Hi, the flood and rivers authority is putting out a tender for survey drones and I want us in it. Their crews map dykes and river banks from sites with no runway. They want a fixed-wing drone that takes off and lands vertically on four rotors and does the surveying on the wing. Expect about 150 a year. Their class is 3 m span and 12 kg at take-off, camera included. It has to stay up for an hour and cover at least 60 km. They already own the camera: 1 kg, body 104 x 96 x 78 mm, a 58 mm lens barrel 43 mm long looking straight down, four M3 threads on 80 x 72 mm, fed at 7.4 V.

It lives outdoors: light rain, mown grass, slopes up to 1 in 8, touchdowns at up to 0.8 m/s. The airframe should take 3 g with a factor of 1.5. It travels in a van on 1.5 m racks, and two people should have it ready in 15 minutes with ordinary keys and no way to connect anything wrongly. The operator must be able to cut every motor from outside the aircraft, clear of the blades. The tender also scores how many different spares they must stock, so share parts wherever you can.

Price decides half the points. I need to build one for about 7,000 euros without the camera, and there's 25,000 euros for all tooling together. You know us: plastics forming with some light metal and woodwork. We have no laminating room and nobody trained for it, so don't plan on one. Tell me early if any of this can't be met.

---

**1. An hour on the wing sets area and battery**

My parts estimate is 13.8 kg, above the 12 kg asked, so I size everything for 13.8 kg, or 135 N.

- The wing tapers from a 288 mm chord to 186 mm and has 0.71 m2. At 20 m/s it needs a lift coefficient of 135 / (245 x 0.71) = 0.78, which leaves room below the 1.2 or so at which such a wing stalls. An hour is then 72 km.
- With a lift-to-drag ratio of 10 and 60% drive efficiency, cruise takes 135 x 20 / 10 / 0.6 = 450 W.
- Hover takes about 1.8 kW. An hour's cruise and three minutes' hover use 540 Wh, and avionics, servos and camera up to about 93 Wh more, at 2 A. Two six-cell packs in series hold 2 x 22.2 x 18 = 799 Wh.

**2. Separate drives for lift and cruise**

Tilting rotors would save a separate cruise drive, about 0.5 kg. But a 21 x 7 inch hover propeller advances 178 mm a turn. At 20 m/s it must turn at 6,740 rpm just to keep pace with the air, and the lift motor stops at 6,500. So four fixed rotors lift and one pusher cruises.

- Each lift rotor gives 34 N. That is 266 W in an ideal rotor and about 380 W at the shaft, so 0.81 N m at 4,500 rpm. The motor is rated at 0.9 N m and peaks at 1.5, which leaves about 1.8 times hover thrust for control.
- The pusher needs 13.5 N, about 390 W at the shaft. At some 6,000 rpm that is 0.6 N m, of 1.0 rated.

**3. Two booms carry the rotors and the tail**

A single tail boom would run through the pusher's disc, and the rotors would need four more arms. Two booms at 430 mm from the centre do both jobs.

- The 533 mm lift discs clear the pod by about 78 mm and the pusher's disc by about 55 mm.
- At full thrust a rotor puts 62 N x 0.48 m = 30 N m on the front saddle. The 55 x 0.7 mm aluminium tube has a section modulus of 1,600 mm3, so it sees 19 MPa there, and about 28 MPa between the saddles, where a 26 mm wide cable slot is cut in its top. The speed controllers and leads fit inside.
- One milled mount closes the boom's window, holds the motor on top and the controller beneath, and sheds the controller's heat through grooves in the rotor's wash.
- The tail is an inverted U that ties the booms together. Legs carry the fins' lines down to the ground.

**4. A pusher close to the grass**

The pusher's axis is 265 mm above the feet and its blades are 228.5 mm long, so a blade pointing down leaves 36.5 mm. A disc that stayed above the belly, at 163 mm, could be only 204 mm across. Legs 127 mm longer would lift the turning disc that high, but they cost mass and drag. Instead the blades are parked level for take-off and landing. An encoder reads the shaft, and two 3 mm pins clock the propeller to the bell. The price is that the pusher must not be run up on grass, so the autopilot gives it throttle only above 5 m, and with the power cut only the motor's cogging holds the blades.

**5. A wing in three pieces**

A wing split in the middle would have its joint where 3 g of lift gives about 140 N m. At 480 mm out it is 62 N m, so the breaks go there, outboard of the booms.

- The centre spar is a 22 x 0.8 mm square tube in 7075-T6. Less the booms' weight it carries 117 N m: 117,000 / 439 = 266 MPa against about 500, a factor of 1.9.
- The joiner, 20 x 1 mm in 6061-T6, sees 62,000 / 434 = 143 MPa against 276, also 1.9. It reaches 150 mm into each side. A dowel stops twist and one M5 bolt holds the panel.
- Outboard, a 4 mm plywood spar with a 3 mm doubler would see about 36 MPa if it worked alone, against roughly 50. That is only 1.4, so the panel relies on its bonded skins.

Carbon laminate would be lighter, but we can't make it. Injection tools for shells this size would swallow the tooling budget. The skins are therefore 1 mm ASA, formed over one-sided tools, with 3 mm foam webs between them against buckling.

**6. One linkage, five times**

Ailerons, elevator and rudders are all sawn from one bevelled cedar section, 50 mm deep, and share servo, horn, pushrod and cover. Arm and horn are both 17 mm, so the ratio is 1:1. The elevator is the heaviest: 0.3 x 245 x 0.728 x 0.05² = 0.13 N m at 20 m/s, against 0.25 rated.

**7. A pod round the packs, the camera and one nose leg**

The packs lie side by side behind the camera. They reach back under the wing and slide forward to come out through the camera's hatch. The nose foot is 114 mm ahead of the rotors' middle and the tail feet 859 mm behind, so the nose leg carries 88% of the weight, about 120 N. It stands in a printed socket tenoned into two bulkheads; its screws only stop it dropping out. A 25 mm EPDM foot cushions it and spreads to an 80 mm long sole of about 2,450 mm2. That presses with 49 kPa, much as a man does who stands on one boot (800 N on 160 cm2); a foot with straight sides would have some 700 mm2, press with 170 kPa and sink in soft ground. The camera stands on rubber buffers with 7.5 mm between lens and window, and a former props the floor on the belly there.

**8. Power, plugs and the stop key**

The controllers are limited to 4 x 27 + 30 = 138 A, behind a 175 A fuse. That fuse sits in a loop key in the pod's left flank, under the wing, between the front and rear discs. Pulling it cuts all five drives, while the avionics stay alive on their own 5 A tap. The key's connector is a size larger than the packs', as one of the same size would also fit their sockets. The cables run inside the airframe; only the lift motors' leads come out, for a few millimetres under the bells. Eight blind-mate plug pairs join as the airframe slides together, and the left boom's plug is turned round so the booms can't be swapped.

With plain hubs, lift propellers of both hands would fit everywhere. So two 3 mm pins stand in each lift hub, at another angle for each hand. With its screw holes over the threads, the wrong propeller's pin holes miss them by 6 mm; it stays 6.6 mm up, and its screws reach down only 6.5 mm. Turned by 50 degrees it drops over the pins, but then its screws meet no thread. That 0.1 mm is less than the length tolerances of pins and screws, so the cap must grow from 2.5 to 3.5 mm. It must also be bonded to its propeller, as without it the screws would reach 9 mm down and catch. Neither change is drawn yet.

**Making 150 a year**

- Formed ASA, 0.8 to 1 mm: twelve shells. Eleven are split at their widest line so that they draw off the tool; the nose cone draws off lengthwise.
- Powder-printed PA12: fins, tail corners, tips, fairings and servo frames. Hollow shapes need no tools.
- Laser-cut plywood and foam: tabs and slots locate the frames.
- Aluminium: sawn tube for booms and spars; small milled ribs, saddles and mounts; turned spigots.
- Sawn cedar for control surfaces and leading edges, moulded EPDM feet, bent stainless pushrods, and one circuit board of our own that shares out the power.
- Bought: motors, propellers, controllers, servos, packs, avionics, plugs, carbon tail tubes and fasteners.

**Assembly and service**

1. Bond ribs, spars and webs into the lower skins, then close them with the upper skins.
2. Build the pod's frames on floor and longerons, fit power board, avionics and pusher, then add belly and deck.
3. Bolt the wing to the pod and the booms to the wing. Slide on the tail, then the outer wings.
4. Load camera and packs, fit the propellers, close the hatch with two thumb screws, and insert the key last.

Servos and lift controllers come out on slack leads.

**Check against the brief**

- Span 3 m: met as drawn, at 2,999.5 mm, but not shown as built, as the wing's joints can vary by more than 0.5 mm. If 3 m is a ceiling, the tips must be a few millimetres shorter. The tips are 44.5 mm long, as 46 mm would take the span 2 mm over.
- 12 kg: missed, 13.8 kg estimated, and the contactor and bulkhead asked for below will add to it. Formed plastic and plywood weigh more than laminate. Packs 1.8 kg lighter would cost the hour. Will the authority take that, or may we price a bought-in laminated airframe? Skins alone wouldn't save 1.8 kg, as the formed ones weigh only some 2 kg.
- One hour, 60 km: to be tested; the sums give 72 km on less than four fifths of the charge.
- Camera: met, on its own four threads at 80 x 72 mm, with the 58 mm barrel in a 62 mm hole and 7.4 V from the power board.
- 3 g with 1.5: the metal spar and joiner reach 1.9. The outer panels' plywood alone misses it at 1.4, so the share of their skins, hot from sun on dark paint, must be worked out and the spar thickened if that falls short; then the outer panels are to be proof-loaded. Booms, tail and pod have yet to be calculated at 3 g.
- Slope of 1 in 8 (7 degrees): missed. Standing passes by calculation, but with too little to spare to call it met; landing on it is to be tested. The centre of mass lies about 46 mm inside the tipping line and some 290 mm up, so about 9 degrees, or 7.5 if it sits 20 mm forward; the feet's width adds a little. A gust could use that up, so the nose leg must go 100 mm forward: 214 x 430 / 1,156 = 80 mm, or 15 degrees. The new bulkhead that this takes, and a new way for the packs' straps past the leg's socket, have to be worked out.
- Grass and 0.8 m/s: to be tested, on wet turf too, for which the nose foot's sole is sized.
- Light rain: to be tested; seals and drains are fitted.
- 1.5 m rack: met, the boom is longest at 1,244 mm, with its propellers off.
- 15 minutes: to be tested; there are 16 bolts and 8 propeller screws, all for ordinary hex keys, with a 7 mm spanner for the tail nuts.
- No wrong connections: missed until the lift propellers have their thicker, bonded caps. The pusher's propeller also fits back to front, so its hub must be changed to go on one way only. Wing, boom and tail plugs can't be mixed up, and the loop key fits only its own socket. The price is that spare lift motors come in two kinds. Both fit every mount, so after a motor change the workshop must check pins and turning sense.
- Stop from outside: missed. The key is about 300 mm from the nearest rotor disc, but the hand reaches it under the left boom, between the front and rear discs. A button on the left wing tip, 800 mm clear of them, must open a contactor in the main lead; how that stays shut in flight has to be worked out. Neither this stop nor the nose leg's move is in the model below yet, and it can't be released without them.
- Shared spares: met for motor mounts, servos and linkages. The boom tubes are alike, but finished booms differ by their plug, and outer skins and fins are handed, as lift motors are by their pins.
- 7,000 euros and 25,000 for tooling: not costed, nor are the working hours for 150 a year; both must be before we bid. Formed skins, laser-cut frames, tool-free printing and the common linkage serve both.

design.py (build123d, millimetres) builds the pieces and their assembly, and ends with product, the parts list, where each made piece names the folder of its shop programs. Its other words: bodies: what moves as one, the first standing still; joins: how the copies of a body hold; joints: a tree, each at 0 in the pose drawn; loops: pins that close a linkage; cables: drawn only; order: each copy with the way it comes from, and how far; show: about six seconds of the product at work; yearly: how many are made in a year; spec: the ratings, loads, sizes and flows of such a product; drives: what moves each axis; tools: tool points with their payload; balances: it walks, flies, swims or balances. Part 1 of 5:

FILE: design.py
"""Twin-boom lift-plus-cruise VTOL drone. x: right wing, y: forward, z: up; y = 0 lies midway between the lift rotors."""

import math
from functools import cache

from build123d import *


SUB = Mode.SUBTRACT
GLUE = 0.1  # bond line
RIM, FREE_SIDE = 0.08, 0.18  # a formed shell: half the bond line at its rim, and the room left on its outer face, which no tool shapes

# Aerofoils. A flank is (nose fullness, crest, slope of its straight rear part), in chords
WING_FOIL = ((0.065, 0.30, 0.19), (0.04, 0.25, 0.055))
TAIL_FOIL = ((0.05, 0.30, 0.1225),) * 2
STRUT_FOIL = ((0.13, 0.30, 0.21),) * 2
TIP_FOIL = ((0.22, 0.30, 0.30),) * 2
SHOE_FOIL = ((0.40, 0.30, 0.44),) * 2
CURVED = 0.6  # share of the chord ahead of the straight part
EDGE, EDGE_BREAK = 1.2, 0.8  # half the trailing edge's thickness

# Wing. A plan is two stations of (x, leading edge, chord).
WING_Z = 345
BREAK, BREAK_GAP, DIHEDRAL = 480, 1.5, 2.5
PANEL = 975
CENTRE = ((0, 104, 288), (BREAK, 86, 256))
OUTER = ((0, 86, 256), (PANEL, 86, 186))
TIP_ROWS = ((0, 86, 186, 0), (13.5, 85, 184, 0.5), (26, 81, 176, 2), (35.5, 71, 157, 5), (41.5, 53, 122, 8), (44.5, 28, 72, 10))  # x, leading edge, chord, rise
WING_SKIN = 1.0
SPAR, SPAR_WALL, SPAR_R, SPAR_Z = 22, 0.8, 2, 10
JOINER, JOINER_WALL, JOINER_R = 20, 1, 2
JOINER_IN, JOINER_BOLT = 150, 15  # engagement on each side of the break; the bolt, from its inner end
JOINER_NUT, JOINER_NUT_T = JOINER - 2 * (JOINER_WALL + GLUE), 10
JOINER_NOSE, JOINER_TAPER = 8, 2
DOWEL, DOWEL_Y, DOWEL_Z = 8, -80, 6
DOWEL_LENGTH, DOWEL_HEAD, DOWEL_HEAD_H, DOWEL_PLAY = 25, 13, 2, 0.1
PLY, THIN_PLY, THICK_PLY = 4, 3, 6
REAR_SPAR_Y = -125
PANEL_RIBS, RIB_TAB = (200, 331, 540, 760), 8
WEB = 3  # webs of rigid foam tie the skins together, so that no free panel is much over 50 wide
CENTRE_WEB_YS, MIDDLE_WEB_Y = (55, SPAR / 2 + GLUE + WEB / 2, -33, -80), -58
NOSE_WEB_Y, BAY_WEB_YS = 48, (-60, -45, -41, -27, -22)
NOSE_STRIP = 6  # depth of the strips that back the seams of the leading edges
DOUBLER_ENDS = (110, 440)  # where the main spar takes the joiner's moment over
HARD_RIB, HARD_RIB_NOSE, RIB_CAP, RIB_R = 8, 47, 2, 2.2
POD_RIB_POCKETS = ((13.5, 26), (-47, -13.5), (-75, -50), (-102, -78))
BOOM_RIB_POCKETS = (((13.5, 32), (-47, -13.5), (-76, -50), (-106, -79)), ((13.5, 32), (-47, -13.5), (-73, -50), (-106, -87)))  # inner, outer
BOLT_YS, SEAT_Z, RIB_FOOT, RIB_TAP = (40, -115), -12, 14, 14  # wing and boom bolts, and the level on which they seat
POD_RIB_X, WING_BOLT_SEATS = 50, (14, 4)
FOOT_WINDOW, BOLT_WINDOW = (11, 21, 2.5), 10
CABLE_Y, CABLE_Z = -31, 8  # the cable way behind the spar
AERIAL_X, AERIAL_Y, AERIAL = PANEL_RIBS[1], -35, 182
SMA, JACK, JACK_H, JACK_ZS = 6.35, 9.2, 8, (17.5, -5.5)  # SMA jacks, 1/4-36 UNS: upper and lower shoulder
SOCKET_PITCH = 44
POWER_PLUG, SIGNAL_PLUG = (40, 16), (20, 10)
POWER_SOCKET_H, MATE_DEPTH, MATE_GAP, MATE_FLOAT = 20, 9, 1, 0.6  # blind-mate plugs stop short of their sockets, whose contacts float sideways
TIP_PLUG = 12

# Control surfaces and their linkage, about the hinge line: x along it, y forward, z into the panel
FLAP, HINGE_GAP, FLAP_BEVEL, FLAP_WEDGE, FLAP_LAND = 50, 0.5, 33, 13.9, 0.8
AILERON, AILERON_X = 590, 645
ELEVATOR, ELEVATOR_MITRES = 728, (-42, 42)
RUDDER, RUDDER_S, RUDDER_MITRES = 164, 103, (-25, -32)  # mitres of the left one: root, top
STRIP, STRIP_T = 16, 0.3
SERVO_Y, SERVO_Z, HORN = 56, 7, 17
SERVO_LUGS, SERVO_LUG_T = ((-12, 10.5), (-12, -26.5), (-38, -8)), 1.5
BAY, BAY_R, BAY_AT, BAY_SCREWS, BAY_SEAT, BAY_WALL = 49.6, 3, (-18, 48), 43, -2, 1.2
COVER_T = 1
HORN_PEGS, PEG, PEG_DEPTH = (-14, -25), 3, 5
ROD, ROD_OFFSET, ROD_R, ROD_THREAD, ROD_SHORT = 2.2, 4.5, 3.3, 14, 10
ROD_PITCH = math.hypot(SERVO_Y, SERVO_Z)
SERVO_END, SERVO_LEAD_Y, SERVO_PLUG = -35, 38, (7, 4, 4)  # the plug: width, height, and length in and out of the case

# Booms, about their axes
BOOM_X, BOOM_Z = 430, 292
BOOM, BOOM_WALL = 55, 0.7
BOOM_BORE = BOOM - 2 * BOOM_WALL
BOOM_FRONT, BOOM_REAR, BOOM_NOSE = 575, -635, 34
ROTOR_Y = 520
SADDLE_T, SADDLE_WALL, SADDLE_BOLTS, SADDLE_EAR, SADDLE_POST = 9, 2, 72, 5, 40
SADDLE_TOP = WING_Z + SEAT_Z - BOOM_Z
SADDLE_PIN, SADDLE_PIN_L = 3, 16  # places and clocks each saddle on its boom
PYLON = 46
PYLON_NOSE_ROWS = ((BOLT_YS[0] + SADDLE_T / 2, 23, 54), (85, 23, 54), (125, 21, 47), (170, 16, 38), (220, 6, 28.5))  # y, half width, top
PYLON_TAIL_ROWS = ((BOLT_YS[1] - SADDLE_T / 2, 23, 54), (-150, 19, 53), (-180, 12, 46), (-210, 4, 29))
MOUNT_W, MOUNT_R, MOUNT_TOP, MOUNT_T, MOUNT_UNDER, SHAFT_HOLE = 37, 18, 31, 3, 22, 12
MOUNT_ENDS, MOUNT_SCREWS = (-48, 114), (-41, 107)  # from the motor's axis toward the wing
WINDOW_W, WINDOW_ENDS, WINDOW_R = 30, (-22, 100), 5
ESC, ESC_Y, ESC_SCREWS = (25, 60, 13), 66, 48
ESC_PLUG, ESC_PLUG_H, ESC_PLUG_Y = (22, 10), 8, 15
GROOVE, GROOVE_DEPTH, GROOVE_PITCH, GROOVES, GROOVE_LENGTH = 3, 1.8, 5, 7, 38
LEAD_SLOT, LEAD_SLOT_R, BUSH_WALL = (17, 9, 19.8), 3.2, 1  # the slot's width, length and y
NUT_PLATE = (18, 12, 18)  # width, length, height of its flat underside
SPIGOT_IN, COLLAR, COLLAR_L, SPIGOT_OUT, SPIGOT_WALL = 50, 58, 12, 22, 0.9
SPIGOT_PLAY, SPIGOT_NOSE, SPIGOT_TAPER = 0.3, 10, 2.5  # the tail bolt draws the thin boom down on the spigot
CROSS_BOLT_Y, TAIL_PLUG_Y = -612, BOOM_REAR + SPIGOT_IN + SPIGOT_NOSE + MATE_GAP
SLEEVE, SLEEVE_WALL, SLEEVE_LENGTH = 6, 0.8, 53
BOOM_DRAIN, DRAIN = 3, 2
BOOM_CABLE_SLOT = (26, 14, 5)

# Tail
TAIL_CHORD, FIN_LE, FIN_SWEEP, FIN_LEAN, FIN_ROOT = 170, -832, 25, 10, 26
STAB_Z, STAB_LE, CORNER_R = 495, -925, 35
FIN_TOP = (STAB_Z - BOOM_Z - CORNER_R * (1 - math.sin(math.radians(FIN_LEAN)))) / math.cos(math.radians(FIN_LEAN))
STAB_HALF = BOOM_X - FIN_TOP * math.sin(math.radians(FIN_LEAN)) - CORNER_R * math.cos(math.radians(FIN_LEAN))
STAB = ((0, STAB_LE, TAIL_CHORD), (STAB_HALF, STAB_LE, TAIL_CHORD))
FIN = ((0, FIN_LE, TAIL_CHORD), (100, FIN_LE - 100 * math.tan(math.radians(FIN_SWEEP)), TAIL_CHORD))
FIN_FOIL = ((*TAIL_FOIL[0][:2], TAIL_FOIL[0][2] * math.cos(math.radians(FIN_SWEEP))),) * 2
TAIL_SKIN, SHELL = 0.8, 1.0
STAB_SPAR_Y, STAB_RIB_X, STAB_PLUG, STAB_SCREW_Y = STAB_LE - 36, 170, 22, STAB_LE - 50
STAB_TONGUE, STAB_LEAD_Y, STAB_WEB_Y = 15, STAB_LE - 71, STAB_LE - 87
FIN_PLUG, FIN_WEB_Y, FIN_WEB_ROOT = 14, 76, 55  # the fin's web lies ahead of the hinge line by FIN_WEB_Y
TAIL_SPAR, TAIL_SPAR_WALL, TAIL_SPAR_Y, TAIL_SPAR_L = 25, 0.5, -618, 250  # a carbon tube from the spigot to the fin's root
TAIL_SPAR_SEATS = ((-674, -672), (-770, -768.5), (-868, -846))
CONE = 50
CONE_ROWS = ((-790, 19), (-850, 15.5), (-900, 10.5), (-935, 4))  # y, radius
FOOT_H, FOOT_CHORD, LEG_TIP_LE, LEG_PLUG, LEG_ROOT = 16, 34, -845, 12, 24
FOOT_SCREW, FOOT_PEG = -11, -21  # behind the foot's leading edge
LEG_WEB, TAIL_LEG_WEBS, NOSE_LEG_WEBS = 0.8, (0.28, 0.55), (0.42,)  # their places in chords

# Pod, about its parting plane. Rows: y, half width, bottom, top
POD_Z = 250
POD_ROWS = ((-272, 32, -15, 47), (-258, 53, -37, 69), (-235, 67, -53, 84), (-200, 78, -66, 95), (-100, 91, -82, 106), (50, 95, -87, 112), (250, 96, -87, 120), (400, 94, -87, 118))
NOSE_TIP_Y, NOSE_TIP_Z = 634, -20
POD_FULL, POD_DRAFT = 0.69, 0.04
POD_SKIN = 1.0
FIREWALL_Y, HATCH_Y, NOSE_Y, SEAM = -200, 125, 480, 0.5
BELLY_ENDS, DECK_ENDS, HATCH_ENDS = (FIREWALL_Y + GLUE, NOSE_Y - GLUE), (FIREWALL_Y + GLUE, HATCH_Y), (HATCH_Y + SEAM, NOSE_Y - SEAM)
MAIN_FRAME_Y, REAR_FRAME_Y = 32, -107
SADDLE_ENDS = (-186, 108)  # the deck's opening for the wing
SEAL, SEAL_SQUEEZE, SEAL_LEDGE = 3, 0.8, 4
FRAME_TOP = WING_Z + SEAT_Z - POD_Z
LONGERON = 8
FLOOR_Z, FLOOR_W, TRAY_W, TAB, TAB_PITCH = -48, 136, 110, 24, 70
SHELF_ENDS, PILLAR, PILLAR_STUD = (-93, 27), 50, 6  # the avionics tray and its standoffs
BEAM, BEAM_LENGTH, BEAM_SCREWS, BEAM_EAR = 12, 114, 68, 7  # BEAM_EAR: its screws, below its middle
BRACKET_PEG = (13, 62)  # x, z of the pegs that place the plug bracket
PUSHER_Z, PUSHER_PLATE, PUSHER_BOLTS, PLY_PILOT = 15, 4, 66, 2.2
TEE_NUT = (5.3, 5, 15, 1)  # barrel and its length, flange and its thickness
COWL_SCREWS, NOSE_SCREWS = ((60, 44), (56, -32)), ((60, 68), (72, -28))  # x, z of the right-hand ones
LEG_ROOT_LE, LEG_CHORD, LEG_WALL, LEG_SCREWS = 121, 84, 1.6, (80, 60)
LEG_SOCKET, LEG_SOCKET_FLOOR, LEG_TENON, LEG_TENON_Z = 40, -84, (32, 10), -66
SHOE_H, SHOE_CHORD, SHOE_SOLE = 25, 42, 80  # the sole is broad for wet turf
NOSE_FOOT_LE = 131
HATCH_FRAME = (HATCH_Y - 2, HATCH_Y - 2 + THICK_PLY)  # the hatch bulkhead's faces
CATCH, CATCH_REACH = (14, 18, 14), 12
HATCH_SCREWS, HATCH_SEATS, HATCH_BOSS, HATCH_HOLE = (HATCH_FRAME[1] + CATCH_REACH, NOSE_Y - PLY - CATCH_REACH), (117.5, 114), 10, 12.5
BOW, BOW_YS = 9, (215, 390)
BATTERY, PAD, STRAP, STRAP_YS, STOP_H = (66, 195, 64), 2, (20, 1.2), (150, 190), 12
BUMPER, BATTERY_PLAY, PULL_TAB = (4, 10), 4, (18, 70)  # a foam bumper behind the packs, and room ahead of them
CAMERA, CAMERA_Y, LENS, CAMERA_SCREWS = (104, 96, 78), 402, 58, (80, 72)
BUFFERS, BUFFER = (120, 84), 10
FORMER_Y, FORMER_NOTCH, FORMER_PLAY, FORMER_WINDOW, FORMER_WINDOW_Z, LIMBER = 348, 3, 0.4, (80, 14, 6), -67, 8  # the former under the floor, just behind the camera's buffers
PORT, GLASS = 68, 62
BOARD, BOARD_T, BOARD_R, BOARD_HOLES, BOARD_Y, STANDOFF, STANDOFF_AF = (104, 96), 1.6, 3, (94, 86), -38, 10, 5.5
BOARD_PLUGS = dict(battery=(0, 16), left=(-26, 19), right=(26, 19), pusher=(36, -18), avionics=(42, 19), servos=(-42, 19), tap=(-33, -30))
QS8, XT90, XT60 = 15.5, 10.9, 7.2  # pitch of the plugs' poles
AUTOPILOT, RADIO, RECEIVER, PORT_PITCH = (85, 44, 17), (50, 26, 11), (36, 22, 9), 12
SIDE_LOOM = (78, 24)  # x, z of the cable ways beside the batteries
LOOM_SLOT = (7, 14, 3)  # width, height and corner radius: it passes the leads' plugs
SUPPLY_PLUG, SUPPLY_PLUG_LENGTH, SUPPLY_X, SUPPLY_Y, SUPPLY_Z = (32, 15), 18, 29, HATCH_Y + 10, 66  # QS8
FUSE_HOLDER, FUSE_HOLDER_L, SERVICE_PORT, SERVICE_X = 12, 23, (12, 7), 60
KEY_Y, SWITCH_Y, WELL_ENDS, WELL_H, WELL_X, WELL_Z = 66, 104, (41, 117), 24, -76, 54  # loop key and arming switch, in the left flank under the wing
KEY_PLUG, KEY_POLES = (38, 18), 20  # larger than the packs' connectors, so that the key can't go into their sockets
PROBE, PROBE_Z, PROBE_ENDS = 5, -86, (506, 655)
PROBE_SHANK, PROBE_SHANK_L, PROBE_SCREW_Y, PROBE_SCREW_L, PROBE_GROOVE = 8, 44, 522, 4.5, 1  # the shank's seat lets the hoses through, and a screw stands in its groove
HOSE_HOLE, HOSE_Y, INLET, INLET_AT = 9, PROBE_ENDS[0] - 10.5, 11, (34, -52)  # INLET: for cooling air
DUCT_ROWS, DUCT_TOP, DUCT_H, DUCT_WALL = ((10, 9), (-20, 14), (-45, 24), (-70, 30)), -58, 16, 1.6  # flush inlet for the pusher's cooling air: y, half width
BELLY_DRAIN, BELLY_DRAIN_YS = 3, (-113, 22, 140)
NOSE_SHELF_Z, NOSE_SHELF_ENDS, GNSS_Y, AIRSPEED_Y = 20, (500, 556), 528, 514
AIRSPEED_Z = NOSE_SHELF_Z - THIN_PLY

# Motors: stator, stack, slots, poles, bell with its steel wall and its top, height to the propeller's seat, base, seat
LIFT_MOTOR = dict(stator=62, stack=12, slots=24, poles=28, bell=68, wall=1.5, crown=32.5, height=35, base=46, seat=26)
PUSHER_MOTOR = dict(stator=41, stack=30, slots=12, poles=14, bell=50, wall=2, crown=62, height=74, base=44, seat=24)
MOTOR_PCD, MOTOR_FOOT, SHAFT, BEARING, BEARING_W = 30, 7, 8, 16, 5  # four M4; bearings 688
PROP_PCD, PROP_PILOT, PROP_HUB, CAP, CAP_T = 18, 4, 7, 26, 2.5
PUSHER_HUB, PUSHER_STUD = 14, 27
# Two pins in each lift hub let only a propeller of its own hand be screwed down under its cap; their angle goes by the hand
HUB_PIN, HUB_PIN_L, HUB_PIN_IN, HUB_PIN_PCD, HUB_PIN_ANGLES = 3, 14, 7.4, 15, {1: 50, -1: 100}
# The pusher is parked with its blades level, above the belly, for take-off and landing: an encoder reads its shaft, and two pins clock the propeller to it
DRIVE_PIN, DRIVE_PIN_L, DRIVE_PIN_IN = 3, 16, 8
MAGNET, MAGNET_T, MAGNET_GAP = 6, 2.5, 1
ENCODER, ENCODER_T, ENCODER_EAR, ENCODER_SCREW, ENCODER_SCREWS = 20, 4, 8, 2.5, 32
ENCODER_SEAT, ENCODER_PLAY, ENCODER_PILOT_H = 14, 0.25, 2
ENCODER_PLUG, ENCODER_PLUG_H = (12, 8), 6
# Blades: radius, chord, thickness, angle
LIFT_BLADE = ((6, 17, 5, 0), (16, 19, 5, 1), (34, 25, 5, 10), (62, 38, 4.5, 19), (105, 44, 4, 15), (165, 37, 3, 10), (220, 27, 2.2, 7.5), (254, 17, 1.6, 6.5), (266.5, 7, 1, 6))
PUSHER_BLADE = ((6, 18, 11, 0), (16, 20, 10.5, 5), (34, 25, 9, 22), (65, 34, 6, 30), (105, 37, 4.5, 21), (150, 31, 3.4, 15), (195, 21, 2.4, 12), (219, 13, 1.6, 10.5), (228.5, 6, 1, 10))
# Lift rotors: name, x, y, hand (1 anticlockwise from above), angle of the blades
ROTORS = (("front left", -BOOM_X, ROTOR_Y, -1, 33), ("front right", BOOM_X, ROTOR_Y, 1, 77), ("rear left", -BOOM_X, -ROTOR_Y, 1, 34), ("rear right", BOOM_X, -ROTOR_Y, -1, 44))
PUSHER_ANGLE = -21


# ---------------------------------------------------------------- features and curves


def block(x0, x1, y0, y1, z0, z1, mode=Mode.ADD):
    with Locations(((x0 + x1) / 2, (y0 + y1) / 2, (z0 + z1) / 2)):
        Box(abs(x1 - x0), abs(y1 - y0), abs(z1 - z0), mode=mode)


def round_bar(start, end, d, mode=Mode.ADD):
    start, end = Vector(start), Vector(end)
    with Locations(Plane((start + end) / 2, z_dir=end - start).location):
        Cylinder(d / 2, (end - start).length, mode=mode)


def post(d, z0, z1, x=0, y=0, mode=Mode.ADD):
    round_bar((x, y, z0), (x, y, z1), d, mode)


def drilled(start, way, d, depth):
    """A blind hole that ends in the drill's point."""
    point = d / 2 / math.tan(math.radians(59))
    round_bar(Vector(start) - Vector(way), Vector(start) + Vector(way) * depth, d, SUB)
    with Locations(Plane(Vector(start) + Vector(way) * (depth + point / 2), z_dir=way).location):
        Cone(d / 2, 0, point, mode=SUB)


def window(x, y, width, height, radius=0, mode=SUB):
    with Locations((x, y)):
        RectangleRounded(width, height, radius, mode=mode) if radius else Rectangle(width, height, mode=mode)


def holes(d, *places):
    with Locations(*places):
        Circle(d / 2, mode=SUB)


def corners(width, length, x=0, y=0):
    return [(x + i * width / 2, y + j * length / 2) for j in (-1, 1) for i in (-1, 1)]


def cross(pcd):
    """Four places on a circle, at 45 degrees."""
    return corners(pcd / math.sqrt(2), pcd / math.sqrt(2))


def turned(*points):
    """Revolves an outline of (radius, z) about z."""
    with BuildSketch(Plane.XZ) as outline:
        Polygon(*points, align=None)
    revolve(outline.sketch, Axis.Z)


def plate(sketch, thickness):
    with BuildPart() as piece:
        extrude(sketch, thickness / 2, dir=(0, 0, 1), both=True)
    return piece.part


def other_hand(part):
    with BuildPart() as piece:
        mirror(part, Plane.YZ)
    return piece.part


def bezier(points, t):
    return [sum(math.comb(3, k) * t**k * (1 - t) ** (3 - k) * p[i] for k, p in enumerate(points)) for i in (0, 1)]


def on_bezier(points, axis, value):
    """The other coordinate of the point on a cubic that has that value on that axis."""
    low, high = (0, 1) if points[3][axis] > points[0][axis] else (1, 0)
    for _ in range(40):
        middle = (low + high) / 2
        low, high = (middle, high) if bezier(points, middle)[axis] < value else (low, middle)
    return bezier(points, low)[1 - axis]


def smooth(rows, x):
    """A row at x, on curves that pass through the given rows and don't overshoot them."""
    rates = [[(v - u) / (b[0] - a[0]) for u, v in zip(a, b)] for a, b in zip(rows, rows[1:])]
    slopes = [rates[0], *([2 * p * q / (p + q) if p * q > 0 else 0 for p, q in zip(a, b)] for a, b in zip(rates, rates[1:])), [0] * len(rows[0])]
    k = min(max(sum(row[0] <= x for row in rows) - 1, 0), len(rows) - 2)
    h = rows[k + 1][0] - rows[k][0]
    t = (x - rows[k][0]) / h
    return [(1 + 2 * t) * (1 - t) ** 2 * a + t * (1 - t) ** 2 * h * p + t * t * (3 - 2 * t) * b + t * t * (t - 1) * h * q for a, b, p, q in zip(rows[k], rows[k + 1], slopes[k], slopes[k + 1])][1:]


def steps(start, end, count):
    return [start + (end - start) * k / count for k in range(count + 1)]


def face_of(*runs):
    """A face bounded by runs of points: two make a line, four a cubic."""
    return Face(Wire([Edge.make_line(*run) if len(run) == 2 else Edge.make_bezier(*map(Vector, run)) for run in runs]))


def between_edges(one, other):
    """The face between two curves through points."""
    with BuildSketch() as face:
        with BuildLine():
            Spline(*one)
            Spline(*other)
            for end in (0, -1):
                Line(one[end], other[end])
        make_face()
    return face.sketch


def lofted(faces, ruled=False):
    return Solid.make_loft([face.outer_wire() for face in faces], ruled)


# ---------------------------------------------------------------- aerofoils


def station(plan, x):
    (x0, le0, chord0), (x1, le1, chord1) = plan
    share = ((abs(x) if plan in (CENTRE, STAB) else x) - x0) / (x1 - x0)
    return le0 + (le1 - le0) * share, chord0 + (chord1 - chord0) * share


def flank(le, chord, form, inset=0, short=0):
    """Points (y, height) of one flank: a cubic from the nose, then the end of its straight part, cut short ahead of the trailing edge."""
    nose, crest, slope = form
    line = lambda ahead: (le - chord + ahead, EDGE + slope * ahead - inset * math.hypot(1, slope))
    return [(le - inset, 0), (le - inset, nose * chord - 1.5 * inset), line((1 - crest) * chord), line((1 - CURVED) * chord), line(max(short, inset))]


def foil(le, chord, forms, inset=0, short=0, half=0, skirt=0):
    """An aerofoil in the plane (y, z). half: 1 or -1 gives the upper or lower half, which a skirt carries on past the chord line."""
    upper, lower = [[(y, way * z) for y, z in flank(le, chord, form, inset, short)] for form, way in zip(forms, (1, -1))]
    if not half:
        return face_of(upper[:4], upper[3:], (upper[4], lower[4]), lower[:2:-1], lower[3::-1])
    side = upper if half > 0 else lower
    rim = [side[4], (side[4][0] - skirt / 10, -half * skirt), *([(side[0][0] + skirt / 10, -half * skirt)] if skirt else []), side[0]]
    if not (skirt or short):  # the skin turns down round the trailing edge
        (y, z), slope = side[4], forms[half < 0][2]
        side[4] = (y + EDGE_BREAK, z + half * slope * EDGE_BREAK)
        rim[:1] = side[4], (y, z - half * EDGE_BREAK)
    return face_of(side[:4], side[3:], *zip(rim, rim[1:]))


def skin_z(plan, forms, x, y, half, inset=0):
    """The height of a panel's upper (1) or lower (-1) surface."""
    points = flank(*station(plan, x), forms[half < 0], inset)
    (y3, z3), (y4, z4) = points[3:]
    return half * (on_bezier(points[:4], 0, y) if y > y3 else z3 + (z4 - z3) * (y - y3) / (y4 - y3))


def panel(plan, forms, x0, x1, **cut):
    xs = (x0, 0, x1) if plan == CENTRE and x0 < 0 < x1 else (x0, x1)
    return lofted([Plane.YZ.offset(x) * foil(*station(plan, x), forms, **cut) for x in xs], ruled=True)


def skin(plan, forms, x0, x1, wall, half, short=0):
    with BuildPart() as shell:
        add(panel(plan, forms, x0, x1, half=half, short=short))
        add(panel(plan, forms, x0 - 5, x1 + 5, inset=wall, half=half, skirt=3), mode=SUB)
        split(bisect_by=Plane((0, 0, half * RIM), z_dir=(0, 0, half)))
    return shell.part


def rib_outline(plan, forms, wall, x, front=None, rear=None):
    """The room inside the skins at x, between two values of y."""
    le, chord = station(plan, x)
    front, rear = le if front is None else front, le - chord + 12 if rear is None else rear
    with BuildSketch() as outline:
        add(foil(le, chord, forms, wall + GLUE))
        window((front + rear) / 2, 0, front - rear, 100, mode=Mode.INTERSECT)
    return outline.sketch


def spar_outline(plan, forms, wall, xs, y, thickness):
    """A web that stands between the skins, with its middle at y."""
    edge = lambda x, half: (x, half * min(half * skin_z(plan, forms, x, y + side * thickness / 2, half, wall + GLUE) for side in (-1, 1)))
    with BuildSketch() as outline:
        Polygon(*[edge(x, -1) for x in xs], *[edge(x, 1) for x in xs[::-1]], align=None)
    return outline.sketch


def foam_web(plan, xs, y):
    forms, wall = (TAIL_FOIL, TAIL_SKIN) if plan == STAB else (WING_FOIL, WING_SKIN)
    return plate(spar_outline(plan, forms, wall, xs, y, WEB), WEB)


def nose_strip_section(plan):
    """(y, z) behind the leading edge; it fills the panel's narrow end, and is bedded in thickened epoxy."""
    forms, wall = (TAIL_FOIL, TAIL_SKIN + GLUE) if plan == STAB else (WING_FOIL, WING_SKIN + GLUE)
    x, le, _ = plan[1]
    corner = lambda depth, half: (-wall - depth, round(skin_z(plan, forms, x, le - wall - depth, half, wall), 1))
    return [(-wall, 0), corner(NOSE_STRIP / 4, 1), corner(NOSE_STRIP, 1), corner(NOSE_STRIP, -1), corner(NOSE_STRIP / 4, -1)]


def nose_strip(plan, length):
    with BuildPart() as strip:
        with BuildSketch(Plane.YZ):
            Polygon(*nose_strip_section(plan), align=None)
        extrude(amount=length / 2, both=True)
    return strip.part


# ---------------------------------------------------------------- the pod's lines


def pod_row(y, inset=0):
    """Half width, bottom, top and widest level of the pod at y."""
    y0, half, bottom, top = POD_ROWS[-1]
    if y > y0:
        round_off = math.sqrt(max(1 - ((y - y0) / (NOSE_TIP_Y - inset - y0)) ** 2, 0))
        droop = NOSE_TIP_Z * (max(y - NOSE_Y - 10, 0) / (NOSE_TIP_Y - inset - NOSE_Y - 10)) ** 2
        return (half - inset) * round_off, NOSE_TIP_Z + (bottom + inset - NOSE_TIP_Z) * round_off, NOSE_TIP_Z + (top - inset - NOSE_TIP_Z) * round_off**1.1, droop
    here, ahead = smooth(POD_ROWS, y), smooth(POD_ROWS, y + 0.1)
    rise = PUSHER_Z * (max(FIREWALL_Y - 10 - y, 0) / (FIREWALL_Y - 10 - POD_ROWS[0][0])) ** 2
    return (*(a - way * inset * math.hypot(1, (b - a) / 0.1) for a, b, way in zip(here, ahead, (1, -1, 1))), rise)


def quarter(half, end, mid):
    high = (end - mid) * POD_FULL
    return [(half, mid), (half - POD_DRAFT * min(abs(high), half), mid + high), (half * POD_FULL, end), (0, end)]


def pod_section(row, half=0, skirt=0):
    """The pod's outline in the plane (x, z); half and skirt as for an aerofoil."""
    width, bottom, top, mid = row
    arch = lambda end: [quarter(width, end, mid), [(-x, z) for x, z in quarter(width, end, mid)[::-1]]]
    if not half:
        return face_of(*arch(top), *[run[::-1] for run in arch(bottom)[::-1]])
    rim = [(-width, mid), *([(-width - skirt / 10, -half * skirt), (width + skirt / 10, -half * skirt)] if skirt else []), (width, mid)]
    return face_of(*arch(top if half > 0 else bottom), *zip(rim, rim[1:]))


def pod_width(y, z, inset=0):
    width, bottom, top, mid = pod_row(y, inset)
    return on_bezier(quarter(width, top if z > mid else bottom, mid), 1, z)


def pod_body(ys, inset=0, half=0, skirt=0):
    return lofted([Plane.XZ.offset(-y) * pod_section(pod_row(y, inset), half, skirt) for y in ys])


def pod_stations(y0, y1):
    return steps(y0, y1, max(round((y1 - y0) / 10), 4))


def pod_room(y0, y1, half):
    """The room inside a shell of the pod, carried on past its edges."""
    return pod_body(pod_stations(y0 - 8, y1 + 8), POD_SKIN, half, skirt=8)


def pod_shell(y0, y1, half):
    with BuildPart() as shell:
        add(pod_body(pod_stations(y0, y1), half=half))
        add(pod_room(y0, y1, half), mode=SUB)
        split(bisect_by=Plane((0, 0, half * RIM), z_dir=(0, 0, half)))
    return shell.part


def nose_body(start, inset=0):
    y0 = POD_ROWS[-1][0]
    reach = NOSE_TIP_Y - inset - y0
    return pod_body([y0 + reach * math.sin(a) for a in steps(math.asin((start - y0) / reach), math.radians(88.5), 16)], inset)


def frame_outline(y, thickness):
    """A bulkhead's outline, with its notches for the longerons."""
    rows = [pod_row(y + side * thickness / 2, POD_SKIN + GLUE) for side in (-1, 1)]
    width = min(row[0] for row in rows)
    with BuildSketch() as outline:
        add(pod_section((width, max(row[1] for row in rows), min(row[2] for row in rows), 0)))
        for side in (-1, 1):
            window(side * width, 0, 2 * (LONGERON + 0.3), PLY + 2 * GLUE)
    return outline.sketch


# ---------------------------------------------------------------- places


def at(origin, z=(0, 0, 1), x=None):
    return Plane(origin, x_dir=x, z_dir=z).location


def opposite(place, even="x"):
    """The place on the other side, for a mirrored piece or for one that is symmetric along its own axis `even`."""
    plane, flip = Plane(place), lambda v: Vector(-v.X, v.Y, v.Z)
    return at(flip(plane.origin), flip(plane.z_dir) * (-1 if even == "z" else 1), flip(plane.x_dir) * (-1 if even == "x" else 1))


def pair(place, even="x"):
    """Left, then right."""
    other = opposite(place, even)
    return [place, other] if place.position.X < 0 else [other, place]


def rib_at(x):
    return Plane.YZ.offset(x).location


def web_at(y):
    return Plane.XZ.offset(-y).location


def hinge_at(plan, forms, x):
    """The frame of a hinge line on a panel's lower face, with its origin at x."""
    (x0, le0, chord0), (x1, le1, chord1) = plan
    sweep = math.atan((le1 - chord1 - le0 + chord0) / (x1 - x0))
    le, chord = station(plan, x)
    y = le - chord + FLAP / math.cos(sweep)
    return Pos(x, y, skin_z(plan, forms, x, y, -1)) * Rot(0, 0, math.degrees(sweep))


def point(place, local=(0, 0, 0)):
    return [round(v, 3) for v in (place * Pos(*local)).position]


def way(place, local):
    return [round(v, 5) for v in (place * Pos(*local)).position - place.position]


UP, DOWN, FORE, AFT = (0, 0, 1), (0, 0, -1), (0, 1, 0), (0, -1, 0)
WING = Pos(0, 0, WING_Z)
POD = Pos(0, 0, POD_Z)
TAILPLANE = Pos(0, 0, STAB_Z)
RIGHT_PANEL = Pos(BREAK + BREAK_GAP, 0, WING_Z) * Rot(0, -DIHEDRAL, 0)
LEFT_BOOM, RIGHT_BOOM = BOOMS = pair(Pos(BOOM_X, 0, BOOM_Z))
FIN_FRAME = Rot(0, FIN_LEAN - 90, 0)  # the left fin on its boom: x up the span, z outward
AILERON_HINGE, ELEVATOR_HINGE, RUDDER_HINGE = hinge_at(OUTER, WING_FOIL, AILERON_X), hinge_at(STAB, TAIL_FOIL, 0), hinge_at(FIN, FIN_FOIL, RUDDER_S)
# The three linkages: frame, and the slope of the face that carries the horn
LINKAGES = ((RIGHT_PANEL * AILERON_HINGE, WING_FOIL[1][2]), (TAILPLANE * ELEVATOR_HINGE, TAIL_FOIL[1][2]), (LEFT_BOOM * FIN_FRAME * RUDDER_HINGE, TAIL_FOIL[1][2]))
MOUNTS = [Pos(x, y, BOOM_Z) * Rot(0, 0, 180 * (y > 0)) for _, x, y, _, _ in ROTORS]
LIFT_BASES = [mount * Pos(0, 0, MOUNT_TOP) for mount in MOUNTS]
LIFT_ROTORS = [Pos(x, y, BOOM_Z + MOUNT_TOP) * Rot(0, 0, angle) for _, x, y, _, angle in ROTORS]
PUSHER_BASE = POD * at((0, FIREWALL_Y - PUSHER_PLATE, PUSHER_Z), AFT, (1, 0, 0))
PUSHER_ROTOR = PUSHER_BASE * Rot(0, 0, PUSHER_ANGLE)
PUSHER_SHAFT_END = MAGNET_GAP - PUSHER_PLATE
HUB_HOLES = [(side * PROP_PCD / 2, 0) for side in (-1, 1)]
HUB_PINS = {hand: [(side * HUB_PIN_PCD / 2 * math.cos(math.radians(angle)), side * HUB_PIN_PCD / 2 * math.sin(math.radians(angle))) for side in (-1, 1)] for hand, angle in HUB_PIN_ANGLES.items()}
ENCODER_HOLES = [(side * ENCODER_SCREWS / 2, 0) for side in (-1, 1)]
ENCODER_SOCKET = at((-ESC[0] / 2, 0, -ESC[2] / 2), (1, 0, 0), FORE)  # in the left flank of the pusher's controller
HARD_RIB_XS = (BOOM_X - SADDLE_BOLTS / 2, BOOM_X + SADDLE_BOLTS / 2)
SOCKET_Y = -SPAR / 2 - GLUE - POWER_PLUG[1] / 2
SOCKET_XS = (-BOOM_X, -SOCKET_PITCH / 2, SOCKET_PITCH / 2, BOOM_X)
JOINER_BOLT_X = BREAK - JOINER_IN + JOINER_BOLT
PANEL_ENDS = (THICK_PLY + GLUE, PANEL - TIP_PLUG - 1)  # between root rib and tip
STAB_SPAR_END = STAB_HALF - STAB_PLUG - 2 * GLUE
CENTRE_STRIP, PANEL_STRIP, STAB_STRIP = BREAK - THIN_PLY - 1, round(PANEL_ENDS[1] - PANEL_ENDS[0] - 1), round(2 * STAB_SPAR_END - 1)
MAIN_SPAR_Y = JOINER / 2 + GLUE + PLY / 2
DOUBLER_Y = MAIN_SPAR_Y + PLY / 2 + GLUE + THIN_PLY / 2
FLOOR_TOP = FLOOR_Z + PLY / 2
BATTERY_Y = MAIN_FRAME_Y + PLY / 2 + BUMPER[0] + BATTERY[1] / 2
STOP_Y = BATTERY_Y + BATTERY[1] / 2 + BATTERY_PLAY + PLY / 2
CAMERA_TRAY_Z = FLOOR_TOP + BUFFER + THIN_PLY / 2
PORT_Z = pod_row(CAMERA_Y)[1]


def five(place, even="x"):
    """Left and right aileron, elevator, left and right rudder. place: a function of the turn that lays a piece on the horn's face."""
    wing, tail, fin = [frame * place(Rot(-math.degrees(math.atan(slope)), 0, 0)) for frame, slope in LINKAGES]
    return [*pair(wing, even), tail, *pair(fin, even)]


SERVO = Pos(0, SERVO_Y, SERVO_Z)
ROD_SLOPE = Rot(math.degrees(math.atan2(SERVO_Z, SERVO_Y)), 0, 0)


def arm_eye(face):
    return SERVO * Pos((face * Pos(0, 0, -HORN)).position) * ROD_SLOPE


def horn_eye(face):
    return arm_eye(face) * Pos(ROD_OFFSET, -ROD_PITCH, 0)


# ---------------------------------------------------------------- centre wing


def bay_window(hinge):
    with BuildSketch() as outline:
        with Locations(Pos(hinge.position.X, hinge.position.Y) * Rot(0, 0, hinge.orientation.Z)):
            window(*BAY_AT, BAY + 2 * GLUE, BAY + 2 * GLUE, BAY_R + GLUE, Mode.ADD)
    return outline.sketch


def centre_windows(half):
    """What is routed out of the upper (1) or lower (-1) centre skin."""
    with BuildSketch() as cut:
        for side in (-1, 1):
            if half > 0:
                with Locations(*[(side * POD_RIB_X, y) for y in BOLT_YS]):
                    Circle(BOLT_WINDOW / 2)
                continue
            for x in (POD_RIB_X, *HARD_RIB_XS):
                for y in BOLT_YS:
                    window(side * x, y, *FOOT_WINDOW, Mode.ADD)
            window(side * BOOM_X, SOCKET_Y, POWER_PLUG[0] + 3, POWER_PLUG[1] + 3, 2.5, Mode.ADD)
            with Locations((side * JOINER_BOLT_X, 0)):
                Circle(BOLT_WINDOW / 2)
        if half < 0:
            window(0, SOCKET_Y, SOCKET_PITCH + POWER_PLUG[0] + 3, POWER_PLUG[1] + 3, 2.5, Mode.ADD)
    return cut.sketch


def routed(shell, windows):
    with BuildPart() as piece:
        add(shell)
        extrude(windows, 150, dir=UP, both=True, mode=SUB)
    return piece.part


def make_centre_upper_skin():
    return routed(skin(CENTRE, WING_FOIL, -BREAK, BREAK, WING_SKIN, 1), centre_windows(1))


def make_centre_lower_skin():
    return routed(skin(CENTRE, WING_FOIL, -BREAK, BREAK, WING_SKIN, -1), centre_windows(-1))


def square_tube(size, wall, radius, x0, x1):
    with BuildSketch(Plane.YZ.offset(x0)) as section:
        RectangleRounded(size, size, radius)
        RectangleRounded(size - 2 * wall, size - 2 * wall, radius - wall, mode=SUB)
    extrude(section.sketch, x1 - x0)


def make_centre_spar():
    with BuildPart() as spar:
        square_tube(SPAR, SPAR_WALL, SPAR_R, -BREAK, BREAK)
        for side in (-1, 1):
            post(5.5, -SPAR, 0, side * JOINER_BOLT_X, mode=SUB)
    return spar.part


def hard_rib_outline(x, pockets, seats=()):
    """A rib that takes two bolts: its feet reach through the lower skin."""
    dowelled, x = x == HARD_RIB_XS[1], x + HARD_RIB / 2
    with BuildSketch() as outline:
        add(rib_outline(CENTRE, WING_FOIL, WING_SKIN, x, HARD_RIB_NOSE, REAR_SPAR_Y + GLUE))
        for y in BOLT_YS:
            window(y, SEAT_Z / 2, RIB_FOOT, -SEAT_Z, mode=Mode.ADD)
        roots = [v for v in outline.vertices() if SEAT_Z + 1 < v.Y < 0 and v.X < BOLT_YS[0] and any(abs(abs(v.X - y) - RIB_FOOT / 2) < 0.01 for y in BOLT_YS)]
        fillet(roots, RIB_R)
        for y, z in zip(BOLT_YS, seats):
            window(y + math.copysign(RIB_FOOT / 2, y), z + 20, 2 * RIB_FOOT, 40, RIB_R)  # the bolt's head sinks below the skin
        window(0, SPAR_Z, SPAR + 2 * GLUE, SPAR + 2 * GLUE, SPAR_R + GLUE)
        if dowelled:
            holes(DOWEL, (DOWEL_Y, DOWEL_Z))
        for rear, front in pockets:
            with BuildSketch(mode=SUB) as pocket:
                Polygon(*[(y, skin_z(CENTRE, WING_FOIL, x, y, half, WING_SKIN + RIB_CAP)) for y, half in ((rear, -1), (front, -1), (front, 1), (rear, 1))], align=None)
                fillet(pocket.vertices(), RIB_R)
    return outline.sketch


def make_pod_rib():
    with BuildPart() as rib:
        add(plate(hard_rib_outline(POD_RIB_X, POD_RIB_POCKETS, WING_BOLT_SEATS), HARD_RIB))
        for y in BOLT_YS:
            round_bar((y, SEAT_Z, 0), (y, 30, 0), 5.5, SUB)
    return rib.part


def boom_rib(k):
    with BuildPart() as rib:
        add(plate(hard_rib_outline(HARD_RIB_XS[k], BOOM_RIB_POCKETS[k]), HARD_RIB))
        for y in BOLT_YS:
            round_bar((y, SEAT_Z, 0), (y, SEAT_Z + RIB_TAP, 0), 5, SUB)
            drilled((y, SEAT_Z, 0), (0, 1, 0), 4.2, RIB_TAP + 3)
    return rib.part


def make_inner_boom_rib():
    return boom_rib(0)


def make_outer_boom_rib():
    return boom_rib(1)


def socket_cradle(rib_pitch, xs):
    """Hooks over the spar, spaces two hard ribs, and seats the power sockets between them."""
    half, back, roof, top = (rib_pitch - HARD_RIB) / 2 - GLUE, -SPAR / 2 - GLUE, SEAT_Z + POWER_SOCKET_H + GLUE, SPAR_Z + SPAR / 2 + GLUE
    width, depth = POWER_PLUG[0] / 2 + GLUE, POWER_PLUG[1] + GLUE
    with BuildPart() as cradle:
        block(-half, half, back - SHELL, back, roof, top + SHELL)
        block(-half, half, back, back + 6, top, top + SHELL)
        block(xs[0] - width - SHELL, xs[-1] + width + SHELL, back - depth - SHELL, back, roof - 2, roof + SHELL)
        for x in xs:
            block(x - width, x + width, back - depth, back, roof - 2, roof, SUB)
    return cradle.part


def make_pod_socket_cradle():
    return socket_cradle(2 * POD_RIB_X, SOCKET_XS[1:3])


def make_boom_socket_cradle():
    return socket_cradle(SADDLE_BOLTS, (0,))


MIDDLE_BAY = POD_RIB_X - HARD_RIB / 2 - GLUE
SIDE_BAY = (POD_RIB_X + HARD_RIB / 2 + GLUE, HARD_RIB_XS[0] - HARD_RIB / 2 - GLUE)  # its webs set the booms' distance from the pod


def make_centre_nose_web():
    half = BREAK - THIN_PLY - GLUE
    return foam_web(CENTRE, steps(-half, half, 8), CENTRE_WEB_YS[0])


def make_centre_spar_web():
    return foam_web(CENTRE, SIDE_BAY, CENTRE_WEB_YS[1])


def make_centre_cable_web():
    return foam_web(CENTRE, SIDE_BAY, CENTRE_WEB_YS[2])


def make_centre_rear_web():
    return foam_web(CENTRE, SIDE_BAY, CENTRE_WEB_YS[3])


def make_middle_spar_web():
    return foam_web(CENTRE, (-MIDDLE_BAY, 0, MIDDLE_BAY), CENTRE_WEB_YS[1])


def make_middle_rear_web():
    return foam_web(CENTRE, (-MIDDLE_BAY, 0, MIDDLE_BAY), MIDDLE_WEB_Y)


def make_centre_nose_strip():
    return nose_strip(CENTRE, CENTRE_STRIP)


def break_rib_windows():
    window(42, 5, 44, 13, 6)
    window(-58, 6, 22, 13, 6)
    window(-104, 4, 28, 7, 3)


def make_end_rib():
    with BuildSketch() as rib:
        add(rib_outline(CENTRE, WING_FOIL, WING_SKIN, BREAK))
        window(0, SPAR_Z, SPAR + 2 * GLUE, SPAR + 2 * GLUE, SPAR_R)
        window(CABLE_Y, CABLE_Z, SIGNAL_PLUG[0] + 2 * GLUE, SIGNAL_PLUG[1] + 2 * GLUE)
        holes(DOWEL + 1, (DOWEL_Y, DOWEL_Z))
        break_rib_windows()
    return plate(rib.sketch, THIN_PLY)


def make_centre_rear_spar():
    half = BREAK - THIN_PLY - GLUE
    return plate(spar_outline(CENTRE, WING_FOIL, WING_SKIN, (-half, 0, half), REAR_SPAR_Y - THIN_PLY / 2, THIN_PLY), THIN_PLY)


def make_wing_fairing():
    """Carries the pod's back over the wing's nose, and closes the front of the deck's opening against its seal."""

    def body(inset, rear):
        with BuildPart() as solid:
            add(Pos(0, 0, POD_Z - WING_Z) * pod_body(pod_stations(30, SADDLE_ENDS[1] + 5), inset, half=1))
            block(-80, 80, rear, SADDLE_ENDS[1], inset - 10, 50, Mode.INTERSECT)
            extrude(deck_opening(SEAL - SEAL_SQUEEZE + inset), 50, dir=UP, both=True, mode=Mode.INTERSECT)
        return solid.part

    with BuildPart() as fairing:
        add(body(0, 80))
        add(body(1.3, 84), mode=SUB)
        add(panel(CENTRE, WING_FOIL, -80, 80, inset=-FREE_SIDE - GLUE / 2), mode=SUB)
    return fairing.part


# ---------------------------------------------------------------- outer wings


def aileron_notch():
    with BuildSketch() as cut:
        with Locations(Pos(AILERON_HINGE.position.X, AILERON_HINGE.position.Y) * Rot(0, 0, AILERON_HINGE.orientation.Z)):
            window(0, HINGE_GAP - FLAP / 2 - 4, AILERON + 6, FLAP + 8, 2.5, Mode.ADD)
    return cut.sketch


def panel_windows(half, aerial):
    """What is routed out of the right outer skins: the aileron's notch, the servo's window and an aerial's hole."""
    with BuildSketch() as cut:
        add(aileron_notch())
        if half < 0:
            add(bay_window(AILERON_HINGE))
        if aerial:
            with Locations((AERIAL_X, AERIAL_Y)):
                Circle(BOLT_WINDOW / 2)
    return cut.sketch


@cache
def outer_skin(half, aerial):
    return routed(skin(OUTER, WING_FOIL, 0, PANEL - GLUE, WING_SKIN, half), panel_windows(half, aerial))


def make_right_upper_skin():
    return outer_skin(1, True)


def make_right_lower_skin():
    return outer_skin(-1, True)


def make_left_upper_skin():
    return other_hand(outer_skin(1, False))


def make_left_lower_skin():
    return other_hand(outer_skin(-1, True))


def make_joiner():
    with BuildPart() as joiner:
        square_tube(JOINER, JOINER_WALL, JOINER_R, -JOINER_IN, JOINER_IN)
        post(5.5, -JOINER, 0, JOINER_BOLT - JOINER_IN, mode=SUB)
    return joiner.part


def joiner_nut_outline():
    with BuildSketch() as outline:
        RectangleRounded(JOINER_NUT, JOINER_NUT, 2)
    return outline.sketch


def make_joiner_nut():
    with BuildPart() as nut:
        add(plate(joiner_nut_outline(), JOINER_NUT_T))
        round_bar((0, -JOINER, 0), (0, JOINER, 0), 5, SUB)
    return nut.part


def make_joiner_nose():
    """Leads the joiner into the spar; its shank sets the nut's depth."""
    shank = JOINER_BOLT - JOINER_NUT_T / 2 - GLUE
    with BuildPart() as nose:
        for z, size in ((0, JOINER), (-JOINER_NOSE, JOINER - 2 * JOINER_TAPER)):
            with BuildSketch(Plane.XY.offset(z)):
                RectangleRounded(size, size, JOINER_R)
        loft()
        extrude(joiner_nut_outline(), shank)
        with BuildSketch():
            RectangleRounded(JOINER - 2 * (JOINER_TAPER + SHELL), JOINER - 2 * (JOINER_TAPER + SHELL), 1)
        extrude(amount=JOINER_BOLT, both=True, mode=SUB)
    return nose.part

def make_dowel():
    r = (DOWEL - DOWEL_PLAY) / 2
    with BuildPart() as dowel:
        turned((0, -DOWEL_HEAD_H), (DOWEL_HEAD / 2, -DOWEL_HEAD_H), (DOWEL_HEAD / 2, 0), (r, 0), (r, DOWEL_LENGTH - 1), (r - 1, DOWEL_LENGTH), (0, DOWEL_LENGTH))
    return dowel.part


def make_root_rib():
    drop = THICK_PLY / 2 * math.tan(math.radians(DIHEDRAL))  # joiner, dowel and plug lie level in the rising panel
    with BuildSketch() as rib:
        add(rib_outline(OUTER, WING_FOIL, WING_SKIN, THICK_PLY))
        window(0, SPAR_Z - drop, JOINER + 2 * GLUE, JOINER + 0.4, JOINER_R)
        window(CABLE_Y, CABLE_Z - drop, SIGNAL_PLUG[0] + 2 * GLUE, SIGNAL_PLUG[1] + 0.4)
        holes(DOWEL + 0.2, (DOWEL_Y, DOWEL_Z - drop))
        break_rib_windows()
    return plate(rib.sketch, THICK_PLY)


def neutral_z(x):
    """The middle of the main spar's depth."""
    return 7 - x / 500


def make_main_spar():
    pitch = (PANEL_RIBS[3] - PANEL_RIBS[2]) / 4
    with BuildSketch() as spar:
        add(spar_outline(OUTER, WING_FOIL, WING_SKIN, steps(*PANEL_ENDS, 4), MAIN_SPAR_Y, PLY))
        for k in range(8):
            x = PANEL_RIBS[2] + (k - 0.5) * pitch
            window(x, neutral_z(x), 40, 9, 4)
        for x in PANEL_RIBS:
            window(x, neutral_z(x), THIN_PLY + 2 * GLUE, RIB_TAB + 2 * GLUE)
    return plate(spar.sketch, PLY)


def make_spar_doubler():
    return plate(spar_outline(OUTER, WING_FOIL, WING_SKIN, DOUBLER_ENDS, DOUBLER_Y, THIN_PLY), THIN_PLY)


def make_stub_spar():
    """Closes the box behind the joiner."""
    return plate(spar_outline(OUTER, WING_FOIL, WING_SKIN, (THICK_PLY + GLUE, PANEL_RIBS[0] - THIN_PLY / 2 - GLUE), -MAIN_SPAR_Y, PLY), PLY)


def hinge_spar(forms, wall, x0, x1):
    """The web that closes a panel along its hinge line, in the hinge's frame."""
    (_, _, upper), (_, _, lower) = forms
    top = 2 * EDGE + lower * FLAP + upper * (FLAP + HINGE_GAP) - (wall + GLUE) * math.hypot(1, upper)
    bottom = (wall + GLUE) * math.hypot(1, lower) - lower * HINGE_GAP
    with BuildSketch() as web:
        window((x0 + x1) / 2, (top + bottom) / 2, x1 - x0, top - bottom, mode=Mode.ADD)
    return plate(web.sketch, THIN_PLY)


def make_aileron_spar():
    return hinge_spar(WING_FOIL, WING_SKIN, THICK_PLY + 1 - AILERON_X, PANEL - TIP_PLUG - 1 - AILERON_X)


def jack_notches():
    for z in JACK_ZS:
        window(AERIAL_Y, z, JACK + 2 * GLUE, 2 * JACK_H)


def panel_rib(x):
    """The rib between main spar and aileron spar, with the cable way."""
    front, rear = MAIN_SPAR_Y - PLY / 2 - GLUE, hinge_at(OUTER, WING_FOIL, x + THIN_PLY / 2).position.Y + HINGE_GAP + THIN_PLY + GLUE
    with BuildSketch() as rib:
        add(rib_outline(OUTER, WING_FOIL, WING_SKIN, x + THIN_PLY / 2, front, rear))
        window(front, neutral_z(x), 2 * PLY, RIB_TAB, mode=Mode.ADD)
        window(-10, 6, 22, 11, 5)
        if x == AERIAL_X:
            jack_notches()
        else:
            holes(12, (CABLE_Y, 6))
    return plate(rib.sketch, THIN_PLY)


def make_inner_rib():
    return panel_rib(PANEL_RIBS[0])


def make_aerial_rib():
    return panel_rib(PANEL_RIBS[1])


def make_jack_doubler():
    """One on each side of the aerial rib gives the jacks a seat as wide as themselves."""
    with BuildSketch() as doubler:
        add(rib_outline(OUTER, WING_FOIL, WING_SKIN, AERIAL_X + JACK / 2, AERIAL_Y + 13, AERIAL_Y - 13))
        jack_notches()
    return plate(doubler.sketch, THIN_PLY)


def make_servo_rib():
    return panel_rib(PANEL_RIBS[2])


def make_outer_rib():
    return panel_rib(PANEL_RIBS[3])


def make_wing_nose_strip():
    return nose_strip(OUTER, PANEL_STRIP)


def make_wing_nose_web():
    return foam_web(OUTER, steps(*PANEL_ENDS, 4), NOSE_WEB_Y)


RIB_SIDE, JACK_SIDE = THIN_PLY / 2 + GLUE, JACK / 2 + GLUE


def make_root_bay_web():
    return foam_web(OUTER, (PANEL_ENDS[0], PANEL_RIBS[0] - RIB_SIDE), BAY_WEB_YS[0])


def make_inner_bay_web():
    return foam_web(OUTER, (PANEL_RIBS[0] + RIB_SIDE, AERIAL_X - JACK_SIDE), BAY_WEB_YS[1])


def make_aerial_bay_web():
    return foam_web(OUTER, (AERIAL_X + JACK_SIDE, PANEL_RIBS[2] - RIB_SIDE), BAY_WEB_YS[2])


def make_servo_bay_web():
    return foam_web(OUTER, (AILERON_X + BAY_AT[0] + BAY / 2, PANEL_RIBS[3] - RIB_SIDE), BAY_WEB_YS[3])


def make_tip_bay_web():
    return foam_web(OUTER, (PANEL_RIBS[3] + RIB_SIDE, PANEL_ENDS[1]), BAY_WEB_YS[4])


@cache
def make_right_wing_tip():
    section = lambda x, le, chord, rise, **cut: Plane.YZ.offset(PANEL + x) * Pos(0, rise) * foil(le, chord, WING_FOIL, **cut)
    spigot = lambda inset, reach, short: panel(OUTER, WING_FOIL, PANEL - reach[0], PANEL + reach[1], inset=WING_SKIN + GLUE + inset, short=short)
    with BuildPart() as tip:
        add(lofted([section(*row) for row in TIP_ROWS]))
        add(lofted([section(x + SHELL * (x == 0) - SHELL * (x == TIP_ROWS[4][0]), le - 2, chord - 2, rise, inset=SHELL, short=14) for x, le, chord, rise in TIP_ROWS[:5]]), mode=SUB)
        add(spigot(0, (TIP_PLUG, SHELL / 2), FLAP + 6))
        add(spigot(SHELL, (TIP_PLUG + 1, 2 * SHELL), FLAP + 6 + SHELL), mode=SUB)
    return tip.part


def make_left_wing_tip():
    return other_hand(make_right_wing_tip())


# ---------------------------------------------------------------- control surfaces and linkages


def flap_section():
    """(y, z) of the strip from which all five surfaces are cut."""
    wedge, bevel = math.tan(math.radians(FLAP_WEDGE)), math.tan(math.radians(FLAP_BEVEL))
    top = (2 * EDGE + wedge * (FLAP - HINGE_GAP + bevel * FLAP_LAND)) / (1 + wedge * bevel)
    return [(-FLAP, 0), (-HINGE_GAP, 0), (-HINGE_GAP, FLAP_LAND), (-HINGE_GAP - bevel * (top - FLAP_LAND), top), (-FLAP, 2 * EDGE)]


def flap(length, mitres=(0, 0)):
    with BuildPart() as surface:
        with BuildSketch(Plane.YZ):
            Polygon(*flap_section(), align=None)
        extrude(amount=length / 2 + FLAP, both=True)
        for side, mitre in zip((-1, 1), mitres):
            split(bisect_by=Plane((side * length / 2, 0, 0), z_dir=(-side, side * math.tan(math.radians(mitre)), 0)))
        for y in HORN_PEGS:
            drilled((0, y, 0), UP, PEG + 0.2, PEG_DEPTH + 0.5)
    return surface.part


def make_aileron():
    return flap(AILERON)


def make_elevator():
    return flap(ELEVATOR, ELEVATOR_MITRES)


def make_left_rudder():
    return flap(RUDDER, RUDDER_MITRES)


def make_right_rudder():
    return other_hand(make_left_rudder())


def hinge_strip(length):
    with BuildPart() as strip:
        block(-length / 2 + 8, length / 2 - 8, -STRIP / 2, STRIP / 2, -STRIP_T, 0)
    return strip.part


def make_aileron_hinge_strip():
    return hinge_strip(AILERON)


def make_elevator_hinge_strip():
    return hinge_strip(ELEVATOR)


def make_rudder_hinge_strip():
    return hinge_strip(RUDDER - 16)


def make_horn():
    with BuildPart() as horn:
        block(-6, 6, HORN_PEGS[1] - 5, HORN_PEGS[0] + 5, -1.5, 0)
        with BuildSketch(Plane.YZ):
            Polygon((HORN_PEGS[1] - 4, -1), (-2.4, -HORN - 3.2), (3.2, -HORN + 2.4), (HORN_PEGS[0] + 4, -1), align=None)
            with Locations((0, -HORN)):
                Circle(4.2)
            holes(2.2, (0, -HORN))
        extrude(amount=1, both=True)
        for y in HORN_PEGS:
            post(PEG, 0, PEG_DEPTH, y=y)
    return horn.part


def servo_frame(plan, forms, wall, hinge):
    """A fence in the window that stands on the far skin, with posts for servo and cover."""
    x, ledge = hinge.position.X, SERVO_Z + SERVO_LUG_T / 2
    with BuildPart() as frame:
        with BuildSketch(Plane.XY.offset(BAY_SEAT)):
            window(*BAY_AT, BAY, BAY, BAY_R, Mode.ADD)
            window(*BAY_AT, BAY - 2 * BAY_WALL, BAY - 2 * BAY_WALL, BAY_R - BAY_WALL)
            with Locations(*corners(BAY_SCREWS, BAY_SCREWS, *BAY_AT)):
                RectangleRounded(6, 6, 2.6)
        extrude(amount=35)
        for (lug_x, lug_y), (out_x, out_y) in zip(SERVO_LUGS, ((0, 2.5), (0, -2.5), (-1, 0))):
            lug_y += SERVO_Y
            block(lug_x - 2.8 + out_x, lug_x + 2.8, lug_y - 2.8 + min(out_y, 0), lug_y + 2.8 + max(out_y, 0), ledge, 33)
            post(1.7, ledge, ledge + 7, lug_x, lug_y, SUB)
        for screw in corners(BAY_SCREWS, BAY_SCREWS, *BAY_AT):
            post(1.7, BAY_SEAT, BAY_SEAT + 7, *screw, SUB)
        round_bar((BAY_AT[0] - BAY, SERVO_LEAD_Y, SERVO_Z), (BAY_AT[0], SERVO_LEAD_Y, SERVO_Z), 9, SUB)  # for the servo's lead and plug
        add(hinge.inverse() * panel(plan, forms, x - 90, x + 90, inset=wall + GLUE, half=1, skirt=20), mode=Mode.INTERSECT)
    return frame.part


@cache
def make_right_aileron_servo_frame():
    return servo_frame(OUTER, WING_FOIL, WING_SKIN, AILERON_HINGE)
